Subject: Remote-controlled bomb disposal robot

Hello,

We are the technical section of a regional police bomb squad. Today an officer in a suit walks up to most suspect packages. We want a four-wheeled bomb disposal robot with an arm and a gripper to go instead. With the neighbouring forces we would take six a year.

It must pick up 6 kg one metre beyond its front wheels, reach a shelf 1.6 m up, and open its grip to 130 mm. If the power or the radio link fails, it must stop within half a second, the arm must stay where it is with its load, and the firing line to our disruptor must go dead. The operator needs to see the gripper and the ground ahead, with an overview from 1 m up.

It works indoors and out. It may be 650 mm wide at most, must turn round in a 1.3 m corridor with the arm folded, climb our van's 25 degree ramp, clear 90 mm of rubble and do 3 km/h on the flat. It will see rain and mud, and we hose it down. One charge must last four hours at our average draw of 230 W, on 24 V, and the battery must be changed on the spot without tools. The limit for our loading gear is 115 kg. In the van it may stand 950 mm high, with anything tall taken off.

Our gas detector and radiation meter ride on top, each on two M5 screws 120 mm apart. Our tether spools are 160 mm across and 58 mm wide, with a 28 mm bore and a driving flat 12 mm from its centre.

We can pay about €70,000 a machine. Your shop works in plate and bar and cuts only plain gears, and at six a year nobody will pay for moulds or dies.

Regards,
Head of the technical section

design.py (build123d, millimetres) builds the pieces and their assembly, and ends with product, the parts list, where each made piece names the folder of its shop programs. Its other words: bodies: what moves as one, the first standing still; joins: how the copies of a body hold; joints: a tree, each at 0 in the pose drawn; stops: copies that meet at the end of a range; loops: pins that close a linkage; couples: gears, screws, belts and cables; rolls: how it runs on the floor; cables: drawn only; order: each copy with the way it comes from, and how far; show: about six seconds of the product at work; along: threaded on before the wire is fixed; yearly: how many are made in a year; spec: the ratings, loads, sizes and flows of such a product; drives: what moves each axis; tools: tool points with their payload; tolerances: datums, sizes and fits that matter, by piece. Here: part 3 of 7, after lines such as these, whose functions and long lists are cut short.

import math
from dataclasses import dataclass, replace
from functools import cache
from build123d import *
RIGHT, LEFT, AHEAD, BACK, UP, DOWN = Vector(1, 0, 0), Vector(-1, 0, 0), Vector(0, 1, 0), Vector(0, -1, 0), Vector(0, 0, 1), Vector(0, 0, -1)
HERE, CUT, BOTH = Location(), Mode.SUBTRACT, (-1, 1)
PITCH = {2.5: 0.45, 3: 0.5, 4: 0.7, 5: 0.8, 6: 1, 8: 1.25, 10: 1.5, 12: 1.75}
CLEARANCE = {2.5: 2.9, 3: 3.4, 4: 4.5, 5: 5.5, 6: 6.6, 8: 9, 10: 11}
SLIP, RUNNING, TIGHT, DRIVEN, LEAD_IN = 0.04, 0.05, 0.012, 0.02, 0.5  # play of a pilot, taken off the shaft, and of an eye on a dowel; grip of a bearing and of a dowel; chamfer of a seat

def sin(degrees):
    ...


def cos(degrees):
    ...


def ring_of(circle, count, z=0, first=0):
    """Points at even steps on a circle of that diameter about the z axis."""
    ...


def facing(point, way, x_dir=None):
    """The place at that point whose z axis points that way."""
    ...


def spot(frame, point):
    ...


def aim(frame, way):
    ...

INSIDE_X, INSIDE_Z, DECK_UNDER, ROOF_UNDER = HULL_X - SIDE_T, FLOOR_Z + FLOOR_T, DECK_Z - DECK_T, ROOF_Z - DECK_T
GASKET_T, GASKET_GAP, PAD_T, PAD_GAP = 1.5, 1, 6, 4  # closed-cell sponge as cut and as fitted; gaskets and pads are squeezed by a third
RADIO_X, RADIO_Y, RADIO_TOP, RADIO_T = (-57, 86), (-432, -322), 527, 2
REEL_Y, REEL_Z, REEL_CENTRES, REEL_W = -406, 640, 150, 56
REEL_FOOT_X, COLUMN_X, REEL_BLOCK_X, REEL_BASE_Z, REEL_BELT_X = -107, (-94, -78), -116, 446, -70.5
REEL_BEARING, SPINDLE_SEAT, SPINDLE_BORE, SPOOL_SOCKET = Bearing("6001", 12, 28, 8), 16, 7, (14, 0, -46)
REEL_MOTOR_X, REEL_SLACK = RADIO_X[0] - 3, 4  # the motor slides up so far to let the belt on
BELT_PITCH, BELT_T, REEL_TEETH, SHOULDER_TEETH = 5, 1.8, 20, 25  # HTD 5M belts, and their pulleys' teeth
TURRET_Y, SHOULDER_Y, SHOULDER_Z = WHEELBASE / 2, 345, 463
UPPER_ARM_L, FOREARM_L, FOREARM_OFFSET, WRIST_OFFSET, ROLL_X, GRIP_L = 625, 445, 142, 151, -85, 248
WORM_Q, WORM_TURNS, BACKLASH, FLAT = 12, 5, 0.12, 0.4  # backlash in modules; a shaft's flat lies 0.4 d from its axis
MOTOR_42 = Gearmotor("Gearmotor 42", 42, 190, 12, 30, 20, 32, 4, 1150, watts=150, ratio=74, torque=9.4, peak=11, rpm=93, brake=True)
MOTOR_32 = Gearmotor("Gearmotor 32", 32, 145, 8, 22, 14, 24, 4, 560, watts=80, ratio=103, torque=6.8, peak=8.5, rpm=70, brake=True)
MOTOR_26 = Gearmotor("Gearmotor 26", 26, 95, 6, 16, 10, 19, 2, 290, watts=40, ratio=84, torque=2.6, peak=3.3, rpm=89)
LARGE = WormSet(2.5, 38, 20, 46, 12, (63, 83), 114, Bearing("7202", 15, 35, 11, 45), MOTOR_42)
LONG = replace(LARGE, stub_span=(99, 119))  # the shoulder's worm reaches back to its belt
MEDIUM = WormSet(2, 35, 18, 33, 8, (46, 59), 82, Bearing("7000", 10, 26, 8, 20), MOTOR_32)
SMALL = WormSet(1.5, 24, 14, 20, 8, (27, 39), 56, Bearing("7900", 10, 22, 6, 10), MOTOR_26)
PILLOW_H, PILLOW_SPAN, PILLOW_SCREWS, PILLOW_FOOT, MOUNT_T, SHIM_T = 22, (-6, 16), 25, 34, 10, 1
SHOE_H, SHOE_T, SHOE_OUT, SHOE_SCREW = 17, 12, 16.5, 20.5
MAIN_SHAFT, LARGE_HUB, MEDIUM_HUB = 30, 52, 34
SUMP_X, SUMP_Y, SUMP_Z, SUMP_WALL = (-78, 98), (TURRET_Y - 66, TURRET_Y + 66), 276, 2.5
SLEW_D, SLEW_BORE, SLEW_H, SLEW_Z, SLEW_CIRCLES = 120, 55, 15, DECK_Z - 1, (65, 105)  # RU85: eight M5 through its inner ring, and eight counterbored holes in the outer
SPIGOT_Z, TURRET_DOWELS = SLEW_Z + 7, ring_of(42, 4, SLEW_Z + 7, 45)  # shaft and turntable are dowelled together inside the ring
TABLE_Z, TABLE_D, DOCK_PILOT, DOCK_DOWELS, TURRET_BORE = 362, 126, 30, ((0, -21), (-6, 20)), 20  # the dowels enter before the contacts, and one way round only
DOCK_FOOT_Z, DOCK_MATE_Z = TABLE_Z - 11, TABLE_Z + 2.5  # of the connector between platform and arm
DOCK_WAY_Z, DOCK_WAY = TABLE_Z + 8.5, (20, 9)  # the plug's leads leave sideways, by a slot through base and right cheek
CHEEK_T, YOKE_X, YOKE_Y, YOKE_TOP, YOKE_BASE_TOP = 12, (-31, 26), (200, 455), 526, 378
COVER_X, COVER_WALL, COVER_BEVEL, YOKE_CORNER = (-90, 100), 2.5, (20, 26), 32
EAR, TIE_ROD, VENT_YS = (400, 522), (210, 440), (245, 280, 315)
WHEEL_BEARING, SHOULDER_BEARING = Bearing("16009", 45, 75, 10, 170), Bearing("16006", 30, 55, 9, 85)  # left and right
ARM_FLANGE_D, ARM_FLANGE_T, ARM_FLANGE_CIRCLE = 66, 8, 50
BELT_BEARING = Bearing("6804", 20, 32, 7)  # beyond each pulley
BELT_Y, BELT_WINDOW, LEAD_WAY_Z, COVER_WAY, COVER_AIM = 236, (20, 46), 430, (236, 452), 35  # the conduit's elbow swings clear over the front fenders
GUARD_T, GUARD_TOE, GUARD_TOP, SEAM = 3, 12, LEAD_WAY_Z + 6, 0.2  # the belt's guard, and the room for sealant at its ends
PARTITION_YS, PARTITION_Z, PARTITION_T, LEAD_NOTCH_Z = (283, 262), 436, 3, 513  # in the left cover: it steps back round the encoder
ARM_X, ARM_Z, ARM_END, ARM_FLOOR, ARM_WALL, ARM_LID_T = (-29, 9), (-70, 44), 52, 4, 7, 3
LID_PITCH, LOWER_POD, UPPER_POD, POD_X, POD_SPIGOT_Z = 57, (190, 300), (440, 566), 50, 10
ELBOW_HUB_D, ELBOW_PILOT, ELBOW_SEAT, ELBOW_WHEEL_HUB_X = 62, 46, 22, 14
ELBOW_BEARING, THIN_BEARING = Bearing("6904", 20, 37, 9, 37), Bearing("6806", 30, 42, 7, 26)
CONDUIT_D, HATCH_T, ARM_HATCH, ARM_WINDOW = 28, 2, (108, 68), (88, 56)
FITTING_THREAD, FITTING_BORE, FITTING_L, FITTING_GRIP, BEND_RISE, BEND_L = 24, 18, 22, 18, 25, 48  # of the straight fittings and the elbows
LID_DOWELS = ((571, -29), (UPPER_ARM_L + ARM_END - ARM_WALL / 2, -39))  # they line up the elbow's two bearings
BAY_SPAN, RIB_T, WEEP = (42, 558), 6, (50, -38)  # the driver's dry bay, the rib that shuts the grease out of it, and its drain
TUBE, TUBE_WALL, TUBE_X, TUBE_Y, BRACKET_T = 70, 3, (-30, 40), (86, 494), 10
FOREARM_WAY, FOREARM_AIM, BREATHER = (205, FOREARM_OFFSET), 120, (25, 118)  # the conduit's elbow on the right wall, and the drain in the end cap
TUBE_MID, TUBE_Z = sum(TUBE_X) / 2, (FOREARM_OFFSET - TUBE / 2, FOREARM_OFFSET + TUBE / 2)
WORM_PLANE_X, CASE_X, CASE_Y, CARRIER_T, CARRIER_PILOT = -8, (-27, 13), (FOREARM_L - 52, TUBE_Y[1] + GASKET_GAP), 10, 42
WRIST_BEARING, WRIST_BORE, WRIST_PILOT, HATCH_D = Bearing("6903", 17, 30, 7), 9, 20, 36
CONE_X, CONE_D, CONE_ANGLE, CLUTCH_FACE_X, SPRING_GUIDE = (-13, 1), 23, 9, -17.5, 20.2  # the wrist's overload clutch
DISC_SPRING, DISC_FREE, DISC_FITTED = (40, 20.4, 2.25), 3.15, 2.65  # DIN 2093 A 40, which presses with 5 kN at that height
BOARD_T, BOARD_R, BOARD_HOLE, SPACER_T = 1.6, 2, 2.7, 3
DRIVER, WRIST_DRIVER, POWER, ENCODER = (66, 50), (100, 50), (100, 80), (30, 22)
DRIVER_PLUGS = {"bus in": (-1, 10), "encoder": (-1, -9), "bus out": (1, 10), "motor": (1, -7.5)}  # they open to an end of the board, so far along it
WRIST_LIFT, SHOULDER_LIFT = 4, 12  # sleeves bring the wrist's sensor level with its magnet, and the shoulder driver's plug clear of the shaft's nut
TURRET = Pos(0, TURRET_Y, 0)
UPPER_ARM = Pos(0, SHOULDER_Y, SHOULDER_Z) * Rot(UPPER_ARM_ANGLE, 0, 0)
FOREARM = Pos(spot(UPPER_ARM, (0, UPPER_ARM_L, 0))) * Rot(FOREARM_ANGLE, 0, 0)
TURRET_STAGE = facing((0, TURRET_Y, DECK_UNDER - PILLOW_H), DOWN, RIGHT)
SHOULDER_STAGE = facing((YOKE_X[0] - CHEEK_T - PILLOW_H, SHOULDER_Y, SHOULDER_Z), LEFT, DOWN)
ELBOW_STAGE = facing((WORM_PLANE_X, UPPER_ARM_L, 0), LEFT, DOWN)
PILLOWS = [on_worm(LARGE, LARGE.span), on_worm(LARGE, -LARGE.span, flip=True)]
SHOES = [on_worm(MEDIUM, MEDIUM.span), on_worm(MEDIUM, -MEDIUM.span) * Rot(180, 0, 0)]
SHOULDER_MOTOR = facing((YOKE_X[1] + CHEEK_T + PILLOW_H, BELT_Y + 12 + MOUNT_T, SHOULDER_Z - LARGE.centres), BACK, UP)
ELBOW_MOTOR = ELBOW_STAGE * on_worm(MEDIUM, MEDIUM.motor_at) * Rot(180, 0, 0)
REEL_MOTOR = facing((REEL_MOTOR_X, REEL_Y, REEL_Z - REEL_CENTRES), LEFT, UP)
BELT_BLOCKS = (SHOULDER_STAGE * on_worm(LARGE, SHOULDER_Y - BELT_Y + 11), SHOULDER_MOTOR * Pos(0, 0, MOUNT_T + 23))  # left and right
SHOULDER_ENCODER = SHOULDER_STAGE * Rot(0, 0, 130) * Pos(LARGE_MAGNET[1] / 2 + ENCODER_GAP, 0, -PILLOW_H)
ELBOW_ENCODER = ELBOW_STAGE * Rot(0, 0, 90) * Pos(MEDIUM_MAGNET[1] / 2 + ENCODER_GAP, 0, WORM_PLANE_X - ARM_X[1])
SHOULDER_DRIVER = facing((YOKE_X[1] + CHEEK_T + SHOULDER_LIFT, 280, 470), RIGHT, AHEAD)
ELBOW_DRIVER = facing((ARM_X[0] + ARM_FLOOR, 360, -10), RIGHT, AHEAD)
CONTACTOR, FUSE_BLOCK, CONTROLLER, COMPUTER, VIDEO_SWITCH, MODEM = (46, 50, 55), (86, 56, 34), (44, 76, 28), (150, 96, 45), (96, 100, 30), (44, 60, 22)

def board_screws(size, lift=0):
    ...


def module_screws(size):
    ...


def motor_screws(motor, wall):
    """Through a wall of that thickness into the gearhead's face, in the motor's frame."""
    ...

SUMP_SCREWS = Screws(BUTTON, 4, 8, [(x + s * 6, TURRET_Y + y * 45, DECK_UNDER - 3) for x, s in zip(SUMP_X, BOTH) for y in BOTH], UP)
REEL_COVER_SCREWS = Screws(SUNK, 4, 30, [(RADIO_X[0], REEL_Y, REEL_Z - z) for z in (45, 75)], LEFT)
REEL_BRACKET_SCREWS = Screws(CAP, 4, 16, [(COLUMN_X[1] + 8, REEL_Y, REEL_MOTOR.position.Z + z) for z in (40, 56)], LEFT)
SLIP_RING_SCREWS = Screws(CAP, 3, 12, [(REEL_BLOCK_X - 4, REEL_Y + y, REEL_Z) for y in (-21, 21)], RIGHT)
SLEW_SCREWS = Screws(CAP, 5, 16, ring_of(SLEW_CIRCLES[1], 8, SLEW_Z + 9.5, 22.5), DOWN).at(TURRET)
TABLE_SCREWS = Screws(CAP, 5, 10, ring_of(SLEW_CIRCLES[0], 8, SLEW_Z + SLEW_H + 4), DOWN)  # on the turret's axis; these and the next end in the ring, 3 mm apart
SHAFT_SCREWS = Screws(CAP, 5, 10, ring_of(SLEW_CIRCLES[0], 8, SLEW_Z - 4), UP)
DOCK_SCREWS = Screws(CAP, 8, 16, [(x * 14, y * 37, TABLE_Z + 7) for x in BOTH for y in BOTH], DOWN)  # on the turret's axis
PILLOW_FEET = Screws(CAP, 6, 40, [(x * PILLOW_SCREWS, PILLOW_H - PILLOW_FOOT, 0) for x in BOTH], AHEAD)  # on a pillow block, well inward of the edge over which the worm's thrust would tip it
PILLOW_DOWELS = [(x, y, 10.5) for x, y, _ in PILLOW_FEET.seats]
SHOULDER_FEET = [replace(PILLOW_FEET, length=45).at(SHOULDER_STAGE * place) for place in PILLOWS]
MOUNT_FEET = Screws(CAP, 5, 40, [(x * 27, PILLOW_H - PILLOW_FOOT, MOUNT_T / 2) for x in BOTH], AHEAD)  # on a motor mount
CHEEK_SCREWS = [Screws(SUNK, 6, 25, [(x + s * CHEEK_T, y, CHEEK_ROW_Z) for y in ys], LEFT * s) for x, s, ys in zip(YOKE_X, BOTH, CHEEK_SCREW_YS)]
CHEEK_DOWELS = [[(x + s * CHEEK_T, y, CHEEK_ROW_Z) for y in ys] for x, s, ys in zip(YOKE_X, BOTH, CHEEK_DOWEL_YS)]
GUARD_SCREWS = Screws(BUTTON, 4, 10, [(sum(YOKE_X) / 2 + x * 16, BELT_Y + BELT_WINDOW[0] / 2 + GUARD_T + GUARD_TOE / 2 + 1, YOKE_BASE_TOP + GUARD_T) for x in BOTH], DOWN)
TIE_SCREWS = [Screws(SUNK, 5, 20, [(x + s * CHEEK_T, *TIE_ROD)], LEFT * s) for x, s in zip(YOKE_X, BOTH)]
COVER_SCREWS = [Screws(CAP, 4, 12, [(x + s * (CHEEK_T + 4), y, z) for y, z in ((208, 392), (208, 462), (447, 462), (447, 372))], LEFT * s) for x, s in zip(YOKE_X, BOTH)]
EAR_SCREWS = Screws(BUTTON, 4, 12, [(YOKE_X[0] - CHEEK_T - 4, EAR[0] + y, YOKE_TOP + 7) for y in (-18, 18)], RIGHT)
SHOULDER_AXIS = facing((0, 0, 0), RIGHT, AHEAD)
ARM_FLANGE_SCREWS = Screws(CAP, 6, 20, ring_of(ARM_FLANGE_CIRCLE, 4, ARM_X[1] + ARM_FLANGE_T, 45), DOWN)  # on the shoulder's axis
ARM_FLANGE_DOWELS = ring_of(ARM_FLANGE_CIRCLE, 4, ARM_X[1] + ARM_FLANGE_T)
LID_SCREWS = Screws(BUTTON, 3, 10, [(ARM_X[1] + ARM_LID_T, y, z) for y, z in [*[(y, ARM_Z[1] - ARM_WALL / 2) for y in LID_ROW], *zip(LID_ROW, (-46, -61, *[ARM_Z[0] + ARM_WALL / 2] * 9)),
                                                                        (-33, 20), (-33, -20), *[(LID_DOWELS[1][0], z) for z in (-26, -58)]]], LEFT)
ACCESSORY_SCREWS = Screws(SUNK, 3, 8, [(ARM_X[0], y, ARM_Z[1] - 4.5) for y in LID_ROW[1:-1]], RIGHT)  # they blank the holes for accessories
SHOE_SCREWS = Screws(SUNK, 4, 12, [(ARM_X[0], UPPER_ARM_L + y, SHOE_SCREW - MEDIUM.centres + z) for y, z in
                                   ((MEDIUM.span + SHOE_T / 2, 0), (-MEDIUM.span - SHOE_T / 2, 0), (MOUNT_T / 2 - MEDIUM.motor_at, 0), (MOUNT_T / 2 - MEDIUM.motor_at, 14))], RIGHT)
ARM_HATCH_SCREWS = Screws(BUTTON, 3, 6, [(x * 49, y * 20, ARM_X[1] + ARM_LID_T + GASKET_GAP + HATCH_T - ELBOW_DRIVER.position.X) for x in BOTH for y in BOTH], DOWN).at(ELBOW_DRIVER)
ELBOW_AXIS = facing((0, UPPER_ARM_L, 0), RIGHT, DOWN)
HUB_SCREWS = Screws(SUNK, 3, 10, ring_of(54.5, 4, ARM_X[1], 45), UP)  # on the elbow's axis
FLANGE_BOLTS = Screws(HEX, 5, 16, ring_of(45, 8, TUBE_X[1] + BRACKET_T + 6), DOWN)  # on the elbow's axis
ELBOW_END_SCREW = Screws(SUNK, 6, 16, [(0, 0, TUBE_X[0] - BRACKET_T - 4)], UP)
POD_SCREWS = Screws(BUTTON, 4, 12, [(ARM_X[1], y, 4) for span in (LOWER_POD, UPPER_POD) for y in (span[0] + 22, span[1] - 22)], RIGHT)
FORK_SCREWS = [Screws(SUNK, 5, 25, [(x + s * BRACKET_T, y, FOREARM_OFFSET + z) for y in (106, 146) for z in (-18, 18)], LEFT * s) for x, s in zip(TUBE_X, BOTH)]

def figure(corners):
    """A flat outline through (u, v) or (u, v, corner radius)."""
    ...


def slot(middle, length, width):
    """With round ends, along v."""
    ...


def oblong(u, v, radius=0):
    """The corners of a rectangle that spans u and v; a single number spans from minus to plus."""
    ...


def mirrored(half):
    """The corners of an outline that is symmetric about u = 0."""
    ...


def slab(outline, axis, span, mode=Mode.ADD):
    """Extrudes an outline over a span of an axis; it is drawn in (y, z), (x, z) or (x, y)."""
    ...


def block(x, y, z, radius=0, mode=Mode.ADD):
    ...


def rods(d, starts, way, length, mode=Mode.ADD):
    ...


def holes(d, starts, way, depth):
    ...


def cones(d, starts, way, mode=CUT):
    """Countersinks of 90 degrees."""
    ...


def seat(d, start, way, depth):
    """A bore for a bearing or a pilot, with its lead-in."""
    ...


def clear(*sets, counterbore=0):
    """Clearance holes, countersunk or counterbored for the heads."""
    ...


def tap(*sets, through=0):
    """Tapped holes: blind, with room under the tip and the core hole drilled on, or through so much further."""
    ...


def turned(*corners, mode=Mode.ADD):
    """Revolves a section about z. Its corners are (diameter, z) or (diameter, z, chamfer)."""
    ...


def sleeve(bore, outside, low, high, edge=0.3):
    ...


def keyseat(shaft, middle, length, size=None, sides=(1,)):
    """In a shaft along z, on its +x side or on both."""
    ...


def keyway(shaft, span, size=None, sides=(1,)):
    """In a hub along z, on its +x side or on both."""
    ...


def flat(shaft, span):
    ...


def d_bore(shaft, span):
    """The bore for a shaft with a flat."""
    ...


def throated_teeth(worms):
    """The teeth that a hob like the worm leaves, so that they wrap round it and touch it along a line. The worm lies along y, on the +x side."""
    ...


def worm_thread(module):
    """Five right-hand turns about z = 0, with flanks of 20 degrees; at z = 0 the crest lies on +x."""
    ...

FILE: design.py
def make_reel_cover():
    """It goes on last, over spindle and motor, when the belt is tight."""
    half, low, wall = REEL_W / 2, REEL_Z - REEL_CENTRES, 2.5
    with BuildPart() as cover:
        slab(oblong((REEL_Y - half, REEL_Y + half), (low - half, REEL_Z + half + 2), 24), "x", (COLUMN_X[1], RADIO_X[0]))
        slab(oblong((REEL_Y - half + 3, REEL_Y + half - 3), (low - half + 3, REEL_Z + half - 1), 21), "x", (COLUMN_X[1], RADIO_X[0] - wall), CUT)
        rods(12, REEL_COVER_SCREWS.seats, LEFT, RADIO_X[0] - COLUMN_X[1])
        holes(33, [(RADIO_X[0], REEL_Y, REEL_Z)], LEFT, wall)
        holes(MOTOR_26.d + 3, [(RADIO_X[0], REEL_Y, low)], LEFT, wall)
        clear(REEL_COVER_SCREWS)
    return cover.part


def make_reel_motor_bracket():
    """It lies inside the belt's loop, which passes over it and the motor. Slid down in its slots, it tensions the belt"""
    low, (foot, _, _), step = REEL_MOTOR.position.Z, REEL_BRACKET_SCREWS.seats[0], REEL_MOTOR.position.Z + 20
    with BuildPart() as bracket:
        slab([(REEL_MOTOR_X, low - 15), (REEL_MOTOR_X, step + 6), (foot, step + 6), (foot, low + 63), (COLUMN_X[1], low + 63), (COLUMN_X[1], step), (REEL_MOTOR_X - 3, step), (REEL_MOTOR_X - 3, low - 15)], "y", (REEL_Y - 11, REEL_Y + 11))
        for _, y, z in REEL_BRACKET_SCREWS.seats:
            slab(Pos(y, 0) * slot(z + 1 - REEL_SLACK / 2, REEL_SLACK + 7, 5), "x", (COLUMN_X[1], foot), CUT)
        holes(MOTOR_26.pilot, [REEL_MOTOR.position], LEFT, 3)
        clear(motor_screws(MOTOR_26, 3).at(REEL_MOTOR))
    return bracket.part


SPINDLE_END = 108


def make_reel_spindle():
    """Its z is the robot's x. The tether's inner end plugs into a socket on its far side, and a bore leads from there to the slip ring"""
    d, journal, shoulder, back = REEL_BEARING.bore, REEL_BEARING.journal, REEL_BELT_X + 6.5, REEL_BLOCK_X
    with BuildPart() as spindle:
        turned((0, back - 8), (d, back - 8, 1), (d, back + 1), (journal, back + 1), (journal, COLUMN_X[1]), (SPINDLE_SEAT, COLUMN_X[1], 0.3), (SPINDLE_SEAT, shoulder), (32, shoulder, 0.5), (32, 26, 0.5), (28, 26), (28, 84, 0.5), (12, 84), (12, SPINDLE_END, 1), (0, SPINDLE_END))
        flat(SPINDLE_SEAT, (COLUMN_X[1], shoulder))
        block((12, 20), 20, (58, 84), mode=CUT)  # drives the spool
        face, _, port = SPOOL_SOCKET
        block((face, 20), 20, (port - 9, port + 9), mode=CUT)
        holes(SPINDLE_BORE, [(0, 0, back - 8)], UP, port + 5 - (back - 8))
        holes(10, [SPOOL_SOCKET], LEFT, 7)
        holes(10 - PITCH[10], [SPOOL_SOCKET], LEFT, face + 8)
    return spindle.part


def make_reel_nut():
    with BuildPart() as nut:
        turned((12, 3), (14, 3), (14, 0), (40, 0, 0.5), (40, 3), (44, 3, 0.5), (44, 12, 1), (12, 12))
    return nut.part


def make_slip_ring():
    with BuildPart() as unit:
        slab(oblong((REEL_Y - 26, REEL_Y + 26), (REEL_Z - 17, REEL_Z + 17), 4), "x", (REEL_BLOCK_X - 4, REEL_BLOCK_X))
        slab(oblong((REEL_Y - 15, REEL_Y + 15), (REEL_Z - 16, REEL_Z + 15), 2), "x", (REEL_BLOCK_X - 26, REEL_BLOCK_X - 4))
        rods(14, [(REEL_BLOCK_X - 16, REEL_Y, REEL_Z - 16)], DOWN, 15)
        holes(24, [(REEL_BLOCK_X, REEL_Y, REEL_Z)], LEFT, 10)
        holes(14.1, [(REEL_BLOCK_X, REEL_Y, REEL_Z)], LEFT, 23.5)
        clear(SLIP_RING_SCREWS)
    return unit.part


def make_slip_ring_rotor():
    """Its spigot is bonded in the spindle's bore, and its leads come out of it; about the spindle's end"""
    with BuildPart() as rotor:
        turned((0, -15), (14, -15, LEAD_IN), (14, 0), (SPINDLE_BORE - 0.05, 0), (SPINDLE_BORE - 0.05, 8, LEAD_IN), (0, 8))
    return rotor.part


def make_spool_socket():
    with BuildPart() as socket:
        turned((0, -5), (10, -5, 0.6), (10, 0), (14, 0), (14, 3), (11, 4), (11, 11, 0.6), (7, 11), (7, 5), (0, 5))
    return socket.part


def make_index_plunger():
    """It holds the column on its foot while the screws go in."""
    with BuildPart() as plunger:
        turned((0, -22), (5, -22, 0.5), (5, -12), (10, -12, 0.6), (10, 0), (14, 0), (14, 4), (16, 4), (16, 26), (24, 28), (24, 34, 1), (12, 34), (12, 37, 1), (0, 37))
    return plunger.part


def make_video_switch():
    """Its sockets lie along both sides"""
    width, length, height = VIDEO_SWITCH
    with BuildPart() as unit:
        block(width / 2 - 4, length / 2, (0, height), 3)
        block(width / 2, length / 2 - 5, (8, height - 8))
        block(8, length / 2 + 10, (0, 3), 3)
        clear(module_screws(VIDEO_SWITCH))
    return unit.part


def module(size):
    """A boxed module with two feet and two rows of sockets on top"""
    with BuildPart() as unit:
        block(size[0] / 2, size[1] / 2, (0, size[2] - 6), 3)
        block(8, size[1] / 2 + 10, (0, 3), 3)
        for y in BOTH:
            block(size[0] / 2 - 5, (y * size[1] / 4 - 5, y * size[1] / 4 + 5), (0, size[2]))
        clear(module_screws(size))
    return unit.part


# ---------------------------------------------------------------- Drive parts that the joints share
def gearmotor_case(motor):
    gearhead, screws = 0.4 * motor.length, motor_screws(motor, 0)
    with BuildPart() as case:
        turned((motor.shaft + 0.1, 2), (motor.pilot - SLIP, 2, 0.3), (motor.pilot - SLIP, 0), (motor.d, 0, 0.5), (motor.d, -gearhead), (motor.d - 2, -gearhead), (motor.d - 2, 18 - motor.length), (motor.d, 18 - motor.length),
               (motor.d, 5 - motor.length, 1), (10, 5 - motor.length), (10, -motor.length), (0, -motor.length), (0, -15), (motor.shaft + 0.1, -15))
        holes(screws.size, screws.seats, DOWN, 9)
    return case.part


def gearmotor_output(motor):
    with BuildPart() as output:
        turned((0, -15), (motor.shaft, -15), (motor.shaft, motor.reach, 0.4), (0, motor.reach))
        flat(motor.shaft, (4, motor.reach))
    return output.part


def worm(worms, thread=True):
    d, neck, end = worms.bearing.journal, worms.bearing.bore + 2 * worms.module, worms.span + worms.bearing.width
    start, tip = worms.stub_span
    half, relief = WORM_TURNS * math.pi * worms.module / 2, worms.bearing.bore - 1
    reach = [(d, worms.journal_end), (relief, worms.journal_end + 2), (relief, start)] if worms.journal_end < start else [(d, start, 0.3)]
    with BuildPart() as shaft:
        turned((0, -end), (d, -end, LEAD_IN), (d, -worms.span), (neck, -worms.span), (neck, worms.span), (d, worms.span), *reach, (worms.stub, start), (worms.stub, tip, LEAD_IN), (0, tip))
        flat(worms.stub, (start, tip))
        if thread:
            worm_thread(worms.module)
        else:
            rods(worms.module * (WORM_Q + 2), [(0, 0, -half)], UP, 2 * half)
    return shaft.part


def make_large_worm():
    return worm(LARGE)


def make_shoulder_worm():
    return worm(LONG)


def make_medium_worm():
    return worm(MEDIUM)


def make_small_worm():
    return worm(SMALL)


def worm_wheel(worms, bore, *hub):
    """About its middle plane, with a hub of that section and two keyways; it runs in grease. Rim and hub are one solid"""
    with BuildPart() as wheel:
        throated_teeth(worms)
        holes(bore + 2, [(0, 0, -worms.face)], UP, 2 * worms.face)
        turned((bore + SLIP, hub[0][1], LEAD_IN), *hub, (bore + SLIP, hub[-1][1], LEAD_IN))
        keyway(bore, (hub[0][1], hub[-1][1]), sides=BOTH)
    return wheel.part


def make_large_worm_wheel():
    return worm_wheel(LARGE, MAIN_SHAFT, (LARGE_HUB, -PILLOW_H, LEAD_IN), (LARGE_HUB, LARGE.face / 2))


def make_shoulder_worm_wheel():
    """Its long hub takes two long keys, and is the journal of the shoulder's left bearing."""
    end = SHOULDER_STAGE.position.X - ARM_X[0] + 0.5
    return worm_wheel(LARGE, MAIN_SHAFT, (WHEEL_BEARING.journal, end, LEAD_IN), (WHEEL_BEARING.journal, -PILLOW_H), (LARGE_HUB, -PILLOW_H, LEAD_IN), (LARGE_HUB, LARGE.face / 2))


def make_medium_worm_wheel():
    end = WORM_PLANE_X - ELBOW_WHEEL_HUB_X
    return worm_wheel(MEDIUM, ELBOW_SEAT, (MEDIUM_HUB, end, LEAD_IN), (MEDIUM_HUB, MEDIUM.face / 2), (25, MEDIUM.face / 2), (25, MEDIUM.face / 2 + 1))


WRIST_SEATS = (TUBE_X[0] - CARRIER_T, CASE_X[1] - WRIST_BEARING.width)  # x of each bearing's left face
WRIST_KEY, LOW_KEY = (WRIST_BEARING.bore, -4, 16), (5, 3, 1.9)  # two, of the low form


# The wrist's overload clutch. Two disc springs press the wheel onto a greased cone, which slips at about 45 N m: above the drive's peak, and far under what shaft, teeth and bearings bear.
# The encoder is on the shaft, so the wrist keeps its zero.
def cone_d(x):
    return CONE_D + 2 * (x - CONE_X[0]) * math.tan(math.radians(CONE_ANGLE))


def make_small_worm_wheel():
    """About its middle plane; its z is the robot's -x."""
    half, face, floor = SMALL.face / 2, WORM_PLANE_X - CLUTCH_FACE_X, WORM_PLANE_X - CONE_X[0] + 0.5
    with BuildPart() as wheel:
        throated_teeth(SMALL)
        rods(27, [(0, 0, 0)], UP, face)
        turned((0, -half), (cone_d(WORM_PLANE_X + half), -half), (cone_d(WORM_PLANE_X - floor), floor), (SPRING_GUIDE + 0.4, floor), (SPRING_GUIDE + 0.4, face), (0, face), mode=CUT)
    return wheel.part


def make_clutch_cone():
    """Its z is the robot's x, as for the next two"""
    (start, end), bore, nose = CONE_X, WRIST_BEARING.bore + SLIP, WRIST_SEATS[1]
    with BuildPart() as cone:
        turned((bore, start, LEAD_IN), (CONE_D, start), (cone_d(end), end), (cone_d(end), end + 0.5), (25, end + 0.5), (25, nose - 0.5, 0.3), (20.5, nose - 0.5), (20.5, nose), (bore, nose, 0.3))
        keyway(WRIST_BEARING.bore, (start, nose), LOW_KEY, BOTH)
    return cone.part


def make_wrist_spacer():
    """It guides the springs, and its collar is faced at assembly to set the slipping torque"""
    bore, start, collar = WRIST_BEARING.bore + 0.1, WRIST_SEATS[0] + WRIST_BEARING.width, CLUTCH_FACE_X - 2 * DISC_FITTED
    with BuildPart() as spacer:
        turned((bore, start, 0.2), (20.5, start), (20.5, start + 0.5), (25, start + 0.5, 0.3), (25, collar), (SPRING_GUIDE, collar), (SPRING_GUIDE, CONE_X[0], LEAD_IN), (bore, CONE_X[0], 0.2))
    return spacer.part


def make_disc_spring():
    """As fitted, with its inner edge on z = 0"""
    outside, bore, t = DISC_SPRING
    with BuildPart() as spring:
        turned((bore, 0), (outside, DISC_FITTED - t), (outside, DISC_FITTED), (bore, t))
    return spring.part


def ring_magnet(bore, outside, height):
    return plain_ring(bore + 0.1, outside, height)


def coupling(worms, outside):
    """On the worm's axis, shut in between the shafts' ends, with a D bore for each. Its two hubs and their slider are one solid"""
    (start, tip), end = worms.stub_span, worms.motor_at - (MOUNT_T if worms is not SMALL else 4) - 1
    with BuildPart() as hub:
        turned((0, start), (outside, start, 0.5), (outside, end, 0.5), (0, end))
        d_bore(worms.stub, (start, tip + 0.1))
        d_bore(worms.motor.shaft, (worms.motor_at - worms.motor.reach - 0.1, end))
    return hub.part


def pulley_d(count):
    """Over the teeth."""
    return round(BELT_PITCH * count / math.pi - 1.1, 1)


def pulley(count, bore, width, journal=None):
    """Teeth between two flanges, about its middle, and a hub that is the journal of that bearing. The flat drives it; retaining compound keeps it on."""
    d = pulley_d(count)
    with BuildPart() as wheel:
        rods(d, [(0, 0, -width / 2)], UP, width)
        holes(3.2, ring_of(d - 1.2, count, -width / 2), UP, width)
        rods(d + 4.3, [(0, 0, -width / 2), (0, 0, width / 2 - 1.5)], UP, 1.5)
        if journal:
            shoulder, end = width / 2 + 1, width / 2 + 2 + journal.width
            turned((0, 0), (journal.bore + 3, 0), (journal.bore + 3, shoulder), (journal.bonded, shoulder), (journal.bonded, end, LEAD_IN), (0, end))
        d_bore(bore + SLIP, (-width / 2, width))
    return wheel.part


def belt(count, centres, width):
    """Round two like pulleys on the x axis, the first at the origin. Its teeth are left off"""
    with BuildPart() as loop:
        with BuildSketch(), Locations((centres / 2, 0)):
            SlotCenterToCenter(centres, pulley_d(count) + 2 * BELT_T)
            SlotCenterToCenter(centres, pulley_d(count), mode=CUT)
        extrude(amount=width / 2, both=True)
    return loop.part


def bearing_ring(bearing, outer):
    """Balls, cage and seals are left out"""
    race = bearing.bore + 0.32 * (bearing.outside - bearing.bore)
    with BuildPart() as ring:
        sleeve(*((race + 0.1, bearing.outside) if outer else (bearing.bore, race)), 0, bearing.width, 0.2)
    return ring.part


def key(size, length):
    """It lies along z on the floor of its seat, x = 0."""
    with BuildPart() as bar:
        slab(slot(0, length, size[0]), "x", (0, size[1]))
    return bar.part


def lock_nut(d, outside, height):
    with BuildPart() as nut:
        turned((d, 0, 0.5), (outside - 7, 0), (outside, 2), (outside, height, 0.4), (d, height, 0.5))
        for turn in range(4):
            add(Solid.make_box(4, 4, height, Plane((outside / 2 - 2, -2, 0))).rotate(Axis.Z, 90 * turn), mode=CUT)
    return nut.part


def plain_ring(bore, outside, height):
    with BuildPart() as ring:
        sleeve(bore, outside, 0, height, 0.2)
    return ring.part


def foot_block(half, radius, sole=PILLOW_H, play=0):
    """The outline of a round housing on two lugs; its foot is toward +y."""
    lug = PILLOW_H - PILLOW_FOOT - play
    with BuildSketch(mode=Mode.PRIVATE) as sketch:
        add(figure(oblong(half, (lug, sole), 1)))
        Circle(radius)
        add(figure(oblong(half, (sole, sole + radius))), mode=CUT)
        fillet(sketch.vertices().sort_by_distance((0, lug, 0))[:2], 3.2)
    return sketch.face()


def pillow_dowels(stage):
    """Where the dowels of a stage's two blocks begin; they point into its plate."""
    return [facing(spot(stage * place, point), aim(stage, DOWN)) for place in PILLOWS for point in PILLOW_DOWELS]


def make_pillow_block():
    """Its screws' holes let backlash and end play be set; two dowels, reamed with the plate, then take the worm's thrust."""
    inner, outer = PILLOW_SPAN
    with BuildPart() as pillow:
        slab(foot_block(PILLOW_SCREWS + 6, 20.5), "z", PILLOW_SPAN)
        for s in BOTH:  # the wheel's rim passes these corners
            block((s * (PILLOW_SCREWS + 3.5), s * (PILLOW_SCREWS + 7)), PILLOW_H + 1, (inner, inner + 2), mode=CUT)
        holes(29, [(0, 0, 0)], UP, outer)
        seat(LARGE.bearing.seat, (0, 0, inner), UP, LARGE.bearing.width - inner)
        holes(6 - DRIVEN, PILLOW_DOWELS, AHEAD, PILLOW_FOOT)
        clear(PILLOW_FEET)
    return pillow.part


def make_large_motor_mount():
    with BuildPart() as mount:
        slab(foot_block(32.5, 21.5, PILLOW_H - SHIM_T), "z", (0, MOUNT_T))
        seat(MOTOR_42.pilot, (0, 0, 0), UP, MOUNT_T)
        clear(MOUNT_FEET, motor_screws(MOTOR_42, MOUNT_T))
    return mount.part


def make_belt_bearing_block():
    """Beyond each of the shoulder's pulleys; it takes most of the belt's pull off gearhead and worm."""
    with BuildPart() as pillow:
        slab(foot_block(32.5, 21.5, PILLOW_H - SHIM_T), "z", (0, MOUNT_T))
        holes(BELT_BEARING.outside - 3, [(0, 0, 0)], UP, MOUNT_T)
        seat(BELT_BEARING.seat, (0, 0, 0), UP, BELT_BEARING.width)
        clear(MOUNT_FEET)
    return pillow.part


def make_motor_shim():
    """Under a large mount or that block. Its thickness is chosen to line up the turret's motor and the shoulder worm's end, and to tension the shoulder's belt."""
    with BuildPart() as shim:
        slab(oblong(32.5, (0, MOUNT_T), 1), "y", (PILLOW_H - SHIM_T, PILLOW_H))
        clear(MOUNT_FEET)
    return shim.part

def make_bearing_shoe():
    """Its back bears on the arm, and is faced at assembly to take the worm's end play."""
    with BuildPart() as shoe:
        slab([(-SHOE_SCREW - 6, 0), (SHOE_OUT, 0), (SHOE_OUT, SHOE_T - 4.2), (SHOE_OUT - 4.2, SHOE_T), (-SHOE_SCREW - 6, SHOE_T)], "y", SHOE_H)
        holes(20, [(0, 0, 0)], UP, SHOE_T)
        seat(MEDIUM.bearing.seat, (0, 0, 0), UP, MEDIUM.bearing.width)
        tap(*[SHOE_SCREWS.at((ELBOW_STAGE * place).inverse()) for place in SHOES])
    return shoe.part


def make_medium_motor_mount():
    with BuildPart() as mount:
        block((-41, SHOE_OUT), SHOE_H, (0, MOUNT_T), 1)
        seat(MOTOR_32.pilot, (0, 0, 0), UP, MOUNT_T)
        clear(motor_screws(MOTOR_32, MOUNT_T))
        tap(SHOE_SCREWS.at(ELBOW_MOTOR.inverse()))
    return mount.part


def board(size, pegs=()):
    with BuildPart() as pcb:
        block(size[0] / 2, size[1] / 2, (0, BOARD_T), BOARD_R)
        if pegs:
            holes(3, pegs, UP, BOARD_T)
        holes(BOARD_HOLE, [(x, y, 0) for x, y, _ in board_screws(size).seats], UP, BOARD_T)
    return pcb.part


def board_spacer(size):
    """An insulating frame that leaves room for the leads."""
    with BuildPart() as frame:
        block(size[0] / 2, size[1] / 2, (0, SPACER_T), BOARD_R)
        slab(mirrored([(size[0] / 2 - 9, 3 - size[1] / 2), (size[0] / 2 - 3, 9 - size[1] / 2), (size[0] / 2 - 3, size[1] / 2 - 9), (size[0] / 2 - 9, size[1] / 2 - 3)]), "z", (0, SPACER_T), CUT)
        clear(board_screws(size))
    return frame.part


def make_joint_driver_board():
    """With the holes for the pegs of its Micro-Fit sockets."""
    sockets = [(*DRIVER_PLUGS[name], aside) for name, aside in (("bus in", 0), ("bus out", 0), ("motor", -3.85), ("motor", 3.85))]
    return board(DRIVER, [(end * (DRIVER[0] / 2 - 4.6), y + aside, 0) for end, y, aside in sockets])


def make_wrist_driver_board():
    return board(WRIST_DRIVER)


def make_power_board():
    return board(POWER)


def make_encoder_board():
    return board(ENCODER)


def make_driver_spacer():
    return board_spacer(DRIVER)


def make_wrist_driver_spacer():
    return board_spacer(WRIST_DRIVER)


def make_power_board_spacer():
    return board_spacer(POWER)


def make_encoder_spacer():
    with BuildPart() as strip:
        block((ENCODER[0] / 2 - 8, ENCODER[0] / 2), ENCODER[1] / 2, (0, SPACER_T), BOARD_R)
        clear(board_screws(ENCODER))
    return strip.part


# ---------------------------------------------------------------- Turret: round parts about its axis, the yoke about the robot's datum
def make_slewing_ring_outer():
    with BuildPart() as ring:
        sleeve(85.1, SLEW_D, SLEW_Z, SLEW_Z + SLEW_H, LEAD_IN)
        clear(SLEW_SCREWS.at(TURRET.inverse()), counterbore=6)
    return ring.part


def make_slewing_ring_inner():
    with BuildPart() as ring:
        sleeve(SLEW_BORE, 85, SLEW_Z, SLEW_Z + SLEW_H, LEAD_IN)
        tap(TABLE_SCREWS, through=SLEW_H)
    return ring.part


TURRET_NUT_Z = TURRET_STAGE.position.Z - LARGE.face / 2
WHEEL_KEY = (MAIN_SHAFT, -6, 28)  # two, in the turret's stage: shaft, middle, length


def make_turret_shaft():
    """Hollow for the arm's harness"""
    end = TURRET_NUT_Z - 9
    with BuildPart() as shaft:
        turned((TURRET_BORE, end, 1), (MAIN_SHAFT, end, 1), (MAIN_SHAFT, DECK_UNDER), (78, DECK_UNDER, 0.5), (78, SLEW_Z, 0.5), (SLEW_BORE - SLIP, SLEW_Z), (SLEW_BORE - SLIP, SPIGOT_Z, LEAD_IN), (TURRET_BORE, SPIGOT_Z, 1))
        keyseat(MAIN_SHAFT, TURRET_STAGE.position.Z - WHEEL_KEY[1], WHEEL_KEY[2], sides=BOTH)
        clear(SHAFT_SCREWS, counterbore=3)
        holes(6 - DRIVEN, TURRET_DOWELS, DOWN, 9)
    return shaft.part


def make_grease_pan():
    """Bedded in sealant under the deck, it shuts the turret's worm stage off from the boards below, and holds its grease; the harness rises through its stand pipe"""
    (x0, x1), (y0, y1), t, (_, _, worm_z) = SUMP_X, SUMP_Y, SUMP_WALL, TURRET_STAGE.position
    with BuildPart() as pan:
        block(SUMP_X, SUMP_Y, (SUMP_Z, DECK_UNDER), 2 * t)
        for _, y, z in SUMP_SCREWS.seats[:2]:
            block((x0 - 12, x1 + 12), (y - 7, y + 7), (z, DECK_UNDER), 5)
        block((x0 + t, x1 - t), (y0 + t, y1 - t), (SUMP_Z + t, DECK_UNDER), t, CUT)
        rods(MAIN_SHAFT - 2, [(0, TURRET_Y, SUMP_Z)], UP, TURRET_NUT_Z - 10 - SUMP_Z)
        holes(TURRET_BORE + 2, [(0, TURRET_Y, SUMP_Z)], UP, 20)
        slab(oblong((LARGE.centres - 13.5, LARGE.centres + 13.5), (worm_z - 13.5, DECK_UNDER + 13.5), 13), "y", (y0, y0 + t), CUT)  # for the coupling
        block((x0, x0 + t), (TURRET_Y - 3, TURRET_Y + 3), (DECK_UNDER - 10, DECK_UNDER), mode=CUT)  # for the encoder's lead
        clear(SUMP_SCREWS)
    return pan.part


def make_turntable():
    """The arm docks on it"""
    top, foot = SLEW_Z + SLEW_H, SPIGOT_Z + 0.5
    with BuildPart() as table:
        turned((TURRET_BORE, foot, 1), (SLEW_BORE - SLIP, foot, LEAD_IN), (SLEW_BORE - SLIP, top), (72, top), (72, top + 1), (TABLE_D, top + 1, 0.5), (TABLE_D, TABLE_Z, 1),
               (DOCK_PILOT - SLIP, TABLE_Z), (DOCK_PILOT - SLIP, DOCK_MATE_Z, LEAD_IN), (TURRET_BORE, DOCK_MATE_Z, 1))
        clear(TABLE_SCREWS, counterbore=8)
        tap(DOCK_SCREWS, through=5)
        holes(6 - DRIVEN, [(*point, TABLE_Z) for point in DOCK_DOWELS], DOWN, 10)
        holes(6 + RUNNING, TURRET_DOWELS, UP, 9.5)
    return table.part


DOCK_PINS = [(x * 5, 0, DOCK_MATE_Z) for x in BOTH]


def make_dock_socket():
    """It shuts the turntable's bore"""
    with BuildPart() as socket:
        turned((0, DOCK_FOOT_Z), (TURRET_BORE - 0.1, DOCK_FOOT_Z, LEAD_IN), (TURRET_BORE - 0.1, DOCK_MATE_Z), (0, DOCK_MATE_Z))
        holes(3.1, DOCK_PINS, DOWN, 7)
    return socket.part


def make_dock_plug():
    """It mates as the arm is set down. Its back is potted, and its leads leave at the side"""
    with BuildPart() as plug:
        turned((0, DOCK_MATE_Z), (TURRET_BORE - 0.1, DOCK_MATE_Z, LEAD_IN), (TURRET_BORE - 0.1, YOKE_BASE_TOP, LEAD_IN), (0, YOKE_BASE_TOP))
        rods(3, DOCK_PINS, DOWN, 6)
    return plug.part


DOCK_SLOT = oblong((TURRET_Y - DOCK_WAY[0] / 2, TURRET_Y + DOCK_WAY[0] / 2), (DOCK_WAY_Z - DOCK_WAY[1] / 2, DOCK_WAY_Z + DOCK_WAY[1] / 2), 3.2)


def make_yoke_base():
    """The arm comes off with it: the front dock screws take a ball-end key when the arm is laid back. The cheeks meet it on sealant, and two dowels each, reamed together, take the shoulder's moment"""
    with BuildPart() as base:
        block(YOKE_X, (YOKE_Y[0] + 2, TURRET_Y + 47), (TABLE_Z, YOKE_BASE_TOP), 2)
        holes(TURRET_BORE, [(0, TURRET_Y, TABLE_Z)], UP, 20)
        seat(DOCK_PILOT, (0, TURRET_Y, TABLE_Z), UP, 3)
        slab(DOCK_SLOT, "x", (0, YOKE_X[1]), CUT)
        holes(6 + RUNNING, [spot(TURRET, (*point, TABLE_Z)) for point in DOCK_DOWELS], UP, 20)
        for points, s in zip(CHEEK_DOWELS, BOTH):
            holes(8 - DRIVEN, points, LEFT * s, CHEEK_T + 13)
        clear(DOCK_SCREWS.at(TURRET), counterbore=12)
        tap(*CHEEK_SCREWS, GUARD_SCREWS)
    return base.part


def make_belt_guard():
    """A closed tunnel from one cheek's window to the other's, bedded in sealant on the base and at both ends. The encoder's lead has a bore of its own, outside the belt's loop"""
    span, half, roof = (YOKE_X[0] + SEAM, YOKE_X[1] - SEAM), BELT_WINDOW[0] / 2 + 1, SHOULDER_MOTOR.position.Z + BELT_WINDOW[1] / 2 + 1
    back, front, toe = BELT_Y - half - GUARD_T, BELT_Y + half + GUARD_T, YOKE_BASE_TOP + GUARD_T
    with BuildPart() as guard:
        slab([(back, YOKE_BASE_TOP), (front + GUARD_TOE, YOKE_BASE_TOP), (front + GUARD_TOE, toe, 1), (front, toe, 1), (front, GUARD_TOP, 10), (back, GUARD_TOP, 10)], "x", span)
        slab([(BELT_Y - half, YOKE_BASE_TOP), (BELT_Y + half, YOKE_BASE_TOP), (BELT_Y + half, roof, 5), (BELT_Y - half, roof, 5)], "x", span, CUT)
        holes(5, [(span[0], BELT_Y, LEAD_WAY_Z)], RIGHT, span[1] - span[0])
        clear(GUARD_SCREWS)
    return guard.part


def yoke_outline(inset=0):
    (back, front), top = YOKE_Y, YOKE_TOP - inset
    return [(back + inset, TABLE_Z + inset), (front - inset, TABLE_Z + inset), (front - inset, top, YOKE_CORNER - 8 - inset), (back + inset, top, YOKE_CORNER - inset)]


def cheek(s):
    inner, outer = YOKE_X[s > 0], YOKE_X[s > 0] + s * CHEEK_T
    outline, bearing = yoke_outline(), SHOULDER_BEARING if s > 0 else WHEEL_BEARING
    with BuildPart() as plate:
        slab([*outline[:3], (EAR[0] + 30, YOKE_TOP), (EAR[0] + 26, YOKE_TOP + 15, 8), (EAR[0] - 30, YOKE_TOP + 15, 12), (EAR[0] - 48, YOKE_TOP, 12), outline[3]], "x", (inner, outer))
        holes(bearing.outside - 7, [(inner, SHOULDER_Y, SHOULDER_Z)], RIGHT * s, CHEEK_T)
        seat(bearing.seat, (outer, SHOULDER_Y, SHOULDER_Z), LEFT * s, bearing.width)
        (width, height), belt_z = BELT_WINDOW, SHOULDER_MOTOR.position.Z
        slab(oblong((BELT_Y - width / 2, BELT_Y + width / 2), (belt_z - height / 2, belt_z + height / 2), 5), "x", (inner, outer), CUT)
        holes(4.5, [(inner, BELT_Y, LEAD_WAY_Z)], RIGHT * s, CHEEK_T)
        holes(8 - DRIVEN, CHEEK_DOWELS[s > 0], LEFT * s, CHEEK_T)
        clear(CHEEK_SCREWS[s > 0], TIE_SCREWS[s > 0])
        tap(COVER_SCREWS[s > 0], through=5)
        tap(MOUNT_FEET.at(BELT_BLOCKS[s > 0]), through=CHEEK_T)
        if s < 0:
            holes(6 + RUNNING, [place.position for place in pillow_dowels(SHOULDER_STAGE)], RIGHT, 50)
            tap(EAR_SCREWS, *SHOULDER_FEET, through=5)
            tap(board_screws(ENCODER).at(SHOULDER_ENCODER))
        else:
            slab(DOCK_SLOT, "x", (inner, outer), CUT)
            tap(MOUNT_FEET.at(SHOULDER_MOTOR), through=CHEEK_T)
            tap(board_screws(DRIVER, SHOULDER_LIFT).at(SHOULDER_DRIVER))
    return plate.part


def make_left_cheek():
    return cheek(-1)


def make_right_cheek():
    return cheek(1)


def make_tie_rod():
    """Its z is the robot's x."""
    with BuildPart() as rod:
        turned((0, YOKE_X[0]), (12, YOKE_X[0], 0.5), (12, YOKE_X[1], 0.5), (0, YOKE_X[1]))
        tap(*[screws.at(facing((0, *TIE_ROD), RIGHT).inverse()) for screws in TIE_SCREWS])
    return rod.part


def cover_bevel(s, wall=0):
    """The lower and the upper edge of a cover's bevel, or of its inner face; (x, z)."""
    return [(COVER_X[s > 0] - s * wall, YOKE_TOP - COVER_BEVEL[1] - wall / 2), (COVER_X[s > 0] - s * (COVER_BEVEL[0] + wall / 2), YOKE_TOP - wall)]


def vent_place():
    """The middle of the left bevel's inner face; z points into the cover, and x up the slope."""
    low, high = [Vector(x, VENT_YS[1], z) for x, z in cover_bevel(-1, COVER_WALL)]
    return facing((low + high) / 2, AHEAD.cross(high - low), high - low)


def partition():
    (low, high), t, cheek_x = PARTITION_YS, PARTITION_T, YOKE_X[0] - CHEEK_T
    line = [(low, TABLE_Z), (low, PARTITION_Z), (high, PARTITION_Z + low - high), (high, YOKE_TOP)]
    with BuildPart(mode=Mode.PRIVATE) as wall:
        slab(line + [(y + t, z + t / 2 * (TABLE_Z < z < YOKE_TOP)) for y, z in reversed(line)], "x", (COVER_X[0], cheek_x))
        extrude(SHOULDER_STAGE * PILLOWS[0] * foot_block(PILLOW_SCREWS + 6.3, 20.8, PILLOW_H + 2, 0.3), 2 * PILLOW_SPAN[1], dir=BACK, mode=CUT)
        block((cheek_x - 9, cheek_x), (high, high + t), (LEAD_NOTCH_Z - 2, LEAD_NOTCH_Z + 2), mode=CUT)  # the encoder's lead is bedded in it
    return wall.part


def shoulder_cover(s):
    """It meets its cheek on a bead of sealant. In the left one a partition, sealed round the worm's rear bearing block, keeps the grease in front and the belt dry behind; both rooms breathe through membranes behind the vents."""
    inner, outer, screws = YOKE_X[s > 0] + s * CHEEK_T, COVER_X[s > 0], COVER_SCREWS[s > 0]
    span = (inner, outer)

    def shell(wall):
        bevel = [(inner, TABLE_Z), (outer - s * wall, TABLE_Z), *cover_bevel(s, wall), (inner, YOKE_TOP - wall)]
        with BuildPart(mode=Mode.PRIVATE) as body:
            slab(yoke_outline(wall), "x", span)
            slab(bevel, "y", YOKE_Y, Mode.INTERSECT)
        return body.part

    with BuildPart() as cover:
        add(shell(0))
        add(shell(COVER_WALL), mode=CUT)
        rods(13, [(inner, y, z) for _, y, z in screws.seats], RIGHT * s, abs(outer - inner))
        clear(screws, counterbore=70)
        holes(3, [(outer - s * 8, BELT_Y, TABLE_Z)], UP, COVER_WALL)  # drain
        if s < 0:
            add(partition() & shell(COVER_WALL / 2))
            slab([(EAR[0] + 30, YOKE_TOP - 1), (EAR[0] + 26, YOKE_TOP + 15, 8), (EAR[0] - 30, YOKE_TOP + 15, 12), (EAR[0] - 48, YOKE_TOP - 1)], "x", (inner - 4, inner))
            clear(EAR_SCREWS)
            for y in VENT_YS:
                extrude(vent_place() * Pos(3, y - VENT_YS[1], 1) * Rot(0, 0, 90) * slot(0, 16, 6), 5, dir=aim(vent_place(), DOWN), mode=CUT)
            slab(oblong((YOKE_Y[0] + 3, YOKE_Y[0] + 15), (456, 484), 2), "x", (outer, outer + 1), CUT)
        else:
            holes(FITTING_THREAD + 0.5, [(outer, *COVER_WAY)], LEFT, COVER_WALL)
    return cover.part


def make_vent_membrane():
    with BuildPart() as patch:
        block((-9, 14), 8, (0, 0.3), 3)
    return patch.part


def make_left_shoulder_cover():
    return shoulder_cover(-1)


def make_right_shoulder_cover():
    return shoulder_cover(1)


SHOULDER_SEATS = (YOKE_X[0] - CHEEK_T, YOKE_X[1] + CHEEK_T - SHOULDER_BEARING.width)  # x of each bearing's left face
SHOULDER_NUTS = (SHOULDER_STAGE.position.X - LARGE.face / 2, YOKE_X[1] + CHEEK_T)
SHOULDER_JOURNAL = (SHOULDER_SEATS[1], SHOULDER_NUTS[1] - 1)
SHOULDER_KEY = (MAIN_SHAFT, (SHOULDER_NUTS[0] + ARM_X[0]) / 2, 45)  # two


def make_shoulder_shaft():
    """Its z is the robot's x. It drives the arm by a flange with four screws and four dowels, reamed together"""
    left, right, d, journal = SHOULDER_NUTS[0] - 9, SHOULDER_NUTS[1] + 9, MAIN_SHAFT, SHOULDER_BEARING.journal
    (x0, x1), face, back = SHOULDER_JOURNAL, ARM_X[1], ARM_X[1] + ARM_FLANGE_T
    with BuildPart() as shaft:
        turned((12, left, 0.5), (d, left, 1), (d, face), (ARM_FLANGE_D, face, 0.5), (ARM_FLANGE_D, back, 0.5), (37, back), (37, x0, 0.3), (journal, x0), (journal, x1), (d, x1), (d, right, 1), (12, right, 0.5))
        keyseat(*SHOULDER_KEY, sides=BOTH)
        holes(8 - DRIVEN, ARM_FLANGE_DOWELS, DOWN, ARM_FLANGE_T)
        holes(CLEARANCE[6], ARM_FLANGE_SCREWS.seats, DOWN, ARM_FLANGE_T)
    return shaft.part


def make_shoulder_spacer():
    return plain_ring(WHEEL_BEARING.bore + 0.1, LARGE_HUB, ARM_X[0] - SHOULDER_SEATS[0] - WHEEL_BEARING.width)


# ---------------------------------------------------------------- Upper arm, about the shoulder's axis
def arm_outline():
    (low, high), end = ARM_Z, UPPER_ARM_L + ARM_END
    return [(-high, high, high - 1), (-high, -35, high - 1), (95, low, 80), (end, low, 8), (end, -22, 30), (UPPER_ARM_L + 34, high, 43)]


ELBOW_SEAT_X = WORM_PLANE_X - MEDIUM.face / 2 - 1  # the left bearing's inner face


def make_upper_arm():
    (left, right), floor, end = ARM_X, ARM_X[0] + ARM_FLOOR, UPPER_ARM_L + ARM_END - ARM_WALL
    low, high, shoe = -MEDIUM.centres - SHOE_OUT, ARM_Z[1] - ARM_WALL, UPPER_ARM_L - MEDIUM.span - SHOE_T
    (start, rib), chamber = BAY_SPAN, BAY_SPAN[1] + RIB_T
    saddle = [(chamber, high, 4.2), (chamber, -22, 4.2), (shoe, -22, 1), (shoe, low, 4.2)]  # it takes the worm's thrust one way, the end wall the other; the shoe is sealed to it
    with BuildPart() as arm:
        slab(arm_outline(), "x", ARM_X)
        slab([(start, -45, 12), (105, low, 60), (rib, low, 4.2), (rib, high, 4.2), (start, high, 12)], "x", (floor, right), CUT)
        slab([*saddle, (end, low, 4.2), (end, -17, 3), (UPPER_ARM_L + 20, high, 20)], "x", (floor, right), CUT)
        slab(oblong((rib - 1, shoe + 1), (-MEDIUM.centres - 10.5, 10.5 - MEDIUM.centres)), "x", (WORM_PLANE_X - 11, right), CUT)  # for the coupling
        slab(oblong((rib - 1, chamber + 1), 4.25), "x", (right - 8, right), CUT)  # the encoder's lead is bedded in it
        holes(3, [(left, *WEEP)], RIGHT, ARM_FLOOR)
        holes(MEDIUM.wheel_d + 3, [(right, UPPER_ARM_L, 0)], LEFT, right - floor)
        rods(46, [(left, UPPER_ARM_L, 0)], RIGHT, ELBOW_SEAT_X - left)
        holes(32, [(left, UPPER_ARM_L, 0)], RIGHT, 20)
        seat(ELBOW_BEARING.seat, (ELBOW_SEAT_X, UPPER_ARM_L, 0), LEFT, ELBOW_BEARING.width)
        seat(MAIN_SHAFT + SLIP, (right, 0, 0), LEFT, right - left)
        holes(8 - DRIVEN, [spot(SHOULDER_AXIS, point) for point in ARM_FLANGE_DOWELS], LEFT, ARM_FLANGE_T + 18)
        holes(4 - DRIVEN, [(right, *point) for point in LID_DOWELS], LEFT, 11)
        clear(SHOE_SCREWS)
        cones(2.25 * ACCESSORY_SCREWS.size, ACCESSORY_SCREWS.seats, RIGHT)
        tap(LID_SCREWS, ACCESSORY_SCREWS, ARM_FLANGE_SCREWS.at(SHOULDER_AXIS))
        tap(board_screws(DRIVER).at(ELBOW_DRIVER), through=5)
    return arm.part


POD_WAYS = [(sum(span) / 2, POD_SPIGOT_Z) for span in (LOWER_POD, UPPER_POD)]
POD_FITTINGS = [facing((POD_X, *POD_WAYS[0]), RIGHT), facing((POD_X, POD_WAYS[1][0] - 12, POD_SPIGOT_Z), RIGHT, (0, cos(30), sin(30)))]  # an elbow's mouth points along its x
COVER_FITTING = facing((COVER_X[1], *COVER_WAY), RIGHT, (0, cos(COVER_AIM), sin(COVER_AIM)))
FOREARM_FITTING = facing((TUBE_X[1], *FOREARM_WAY), RIGHT, (0, cos(FOREARM_AIM), sin(FOREARM_AIM)))


def over_elbow_driver(length, width):
    _, y, z = ELBOW_DRIVER.position
    return oblong((y - length / 2, y + length / 2), (z - width / 2, z + width / 2), 6)


def make_upper_arm_lid():
    """It closes the arm's section, so it lies metal to metal, on flange sealant, with a screw every 57 along both edges."""
    span = (ARM_X[1], ARM_X[1] + ARM_LID_T)
    with BuildPart() as lid:
        slab(arm_outline(), "x", span)
        holes(ARM_FLANGE_D + 1, [(span[0], 0, 0)], RIGHT, ARM_LID_T)
        holes(ELBOW_PILOT, [(span[0], UPPER_ARM_L, 0)], RIGHT, ARM_LID_T)
        holes(4 + DRIVEN, [(span[0], *point) for point in LID_DOWELS], RIGHT, ARM_LID_T)
        for y, z in POD_WAYS:
            slab(oblong((y - 24, y + 24), (z - 20, z + 16), 10), "x", span, CUT)
        slab(over_elbow_driver(*ARM_WINDOW), "x", span, CUT)
        clear(LID_SCREWS, POD_SCREWS, HUB_SCREWS.at(ELBOW_AXIS))
        tap(board_screws(ENCODER).at(ELBOW_ENCODER), ARM_HATCH_SCREWS, through=5)
    return lid.part


def make_arm_hatch():
    """The elbow's driver is changed through it"""
    face = ARM_X[1] + ARM_LID_T + GASKET_GAP
    with BuildPart() as hatch:
        slab(over_elbow_driver(*ARM_HATCH), "x", (face, face + HATCH_T))
        clear(ARM_HATCH_SCREWS)
    return hatch.part


def gasket(outline, opening, axis, face, way, *screws):
    """Of sponge, stuck on that face, and drawn as cut"""
    span = (face, face + way * GASKET_T)
    with BuildPart() as sponge:
        slab(outline, axis, span)
        slab(opening, axis, span, CUT)
        clear(*screws)
    return sponge.part


def make_arm_hatch_gasket():
    return gasket(over_elbow_driver(*ARM_HATCH), over_elbow_driver(*ARM_WINDOW), "x", ARM_X[1] + ARM_LID_T, 1, ARM_HATCH_SCREWS)


def pod(span):
    """A hollow hump, bedded in sealant on the lid, in which the harness turns."""
    foot = ARM_X[1] + ARM_LID_T
    section = lambda x, ends, sides: Plane.YZ.offset(x) * figure(oblong((span[0] + ends, span[1] - ends), (-46 + sides, 36 - sides), 3))
    loft([section(foot, 0, 0), section(POD_X, 30, 3)])
    loft([section(foot, 3.2, COVER_WALL), section(POD_X - COVER_WALL, 31.2, 3 + COVER_WALL)], mode=CUT)
    rods(11, [(foot, y, z) for _, y, z in POD_SCREWS.seats if span[0] < y < span[1]], RIGHT, 19)
    for _, y, z in POD_SCREWS.seats:
        if span[0] < y < span[1]:
            block((foot, foot + 7), tuple(sorted((y, min(span, key=lambda end: abs(end - y)) + math.copysign(6, sum(span) / 2 - y)))), (z - 2, z + 2))
    holes(5, POD_SCREWS.seats, RIGHT, POD_SCREWS.length + 3)


def make_lower_pod():
    with BuildPart() as hump:
        pod(LOWER_POD)
        holes(FITTING_THREAD + 0.5, [POD_FITTINGS[0].position], LEFT, COVER_WALL)
    return hump.part


def make_upper_pod():
    with BuildPart() as hump:
        pod(UPPER_POD)
        holes(FITTING_THREAD + 0.5, [POD_FITTINGS[1].position], LEFT, COVER_WALL)
    return hump.part


def make_elbow_hub():
    """Its z is the robot's x, as for the next three."""
    lid, end, bore = ARM_X[1] + ARM_LID_T, TUBE_X[1] - 1, THIN_BEARING.seat
    with BuildPart() as hub:
        turned((bore, ARM_X[1], LEAD_IN), (ELBOW_PILOT - SLIP, ARM_X[1], LEAD_IN), (ELBOW_PILOT - SLIP, lid), (ELBOW_HUB_D, lid, 0.3), (ELBOW_HUB_D, end, 1.5), (37, end, 0.5),
               (37, ELBOW_WHEEL_HUB_X + THIN_BEARING.width), (bore, ELBOW_WHEEL_HUB_X + THIN_BEARING.width))
        tap(HUB_SCREWS)
    return hub.part


ELBOW_KEY, BRACKET_PILOT = (ELBOW_SEAT, -2, 28), 32
ELBOW_JOURNALS = ((ELBOW_BEARING.journal, ELBOW_SEAT_X - ELBOW_BEARING.width, ELBOW_SEAT_X + 0.5), (THIN_BEARING.journal, ELBOW_WHEEL_HUB_X, 24))  # diameter, from, to


def make_elbow_shaft():
    left, face, d, wheel, pilot = TUBE_X[0] - BRACKET_T + 0.5, TUBE_X[1] + BRACKET_T, ELBOW_BEARING.bore - SLIP, ELBOW_SEAT - SLIP, BRACKET_PILOT - SLIP
    (small, x0, x1), (large, x2, x3) = ELBOW_JOURNALS
    with BuildPart() as shaft:
        turned((0, left), (d, left, LEAD_IN), (d, x0), (small, x0), (small, x1), (wheel, x1, 0.3), (wheel, x2), (large, x2, LEAD_IN), (large, x3), (pilot, x3, 0.3),
               (pilot, face), (58, face, 0.3), (58, face + 6, 0.5), (0, face + 6))
        keyseat(*ELBOW_KEY, sides=BOTH)
        clear(FLANGE_BOLTS)
        tap(ELBOW_END_SCREW)
    return shaft.part


def make_elbow_spacer():
    return plain_ring(ELBOW_BEARING.bore + 0.1, 25, ELBOW_SEAT_X - ELBOW_BEARING.width - TUBE_X[0])


def make_elbow_washer():
    face = TUBE_X[0] - BRACKET_T
    with BuildPart() as washer:
        turned((0, face - 4), (32, face - 4, 1), (32, face, 0.3), (0, face))
        clear(ELBOW_END_SCREW)
    return washer.part


# ---------------------------------------------------------------- Forearm, about the elbow's axis
def elbow_bracket(s):
    span = (TUBE_X[s > 0], TUBE_X[s > 0] + s * BRACKET_T)
    with BuildPart() as bracket:
        slab([(-44, -7, 30), (7, -44, 30), (128, TUBE_Z[0], 20), (168, TUBE_Z[0], 4), (168, TUBE_Z[1], 4), (78, TUBE_Z[1], 12)], "x", span)
        holes(BRACKET_PILOT if s > 0 else ELBOW_BEARING.bore, [(span[0], 0, 0)], RIGHT * s, BRACKET_T)
        clear(FORK_SCREWS[s > 0])
        if s > 0:
            tap(FLANGE_BOLTS.at(FOREARM.inverse() * UPPER_ARM * ELBOW_AXIS), through=5)
    return bracket.part


def make_left_elbow_bracket():
    return elbow_bracket(-1)


def make_right_elbow_bracket():
    return elbow_bracket(1)


def tube_section(inset, radius):
    return oblong((TUBE_X[0] + inset, TUBE_X[1] - inset), (TUBE_Z[0] + inset, TUBE_Z[1] - inset), radius)


def round_wrist(half_y, half_z, radius):
    return oblong((FOREARM_L - half_y, FOREARM_L + half_y), (WRIST_OFFSET - half_z, WRIST_OFFSET + half_z), radius)
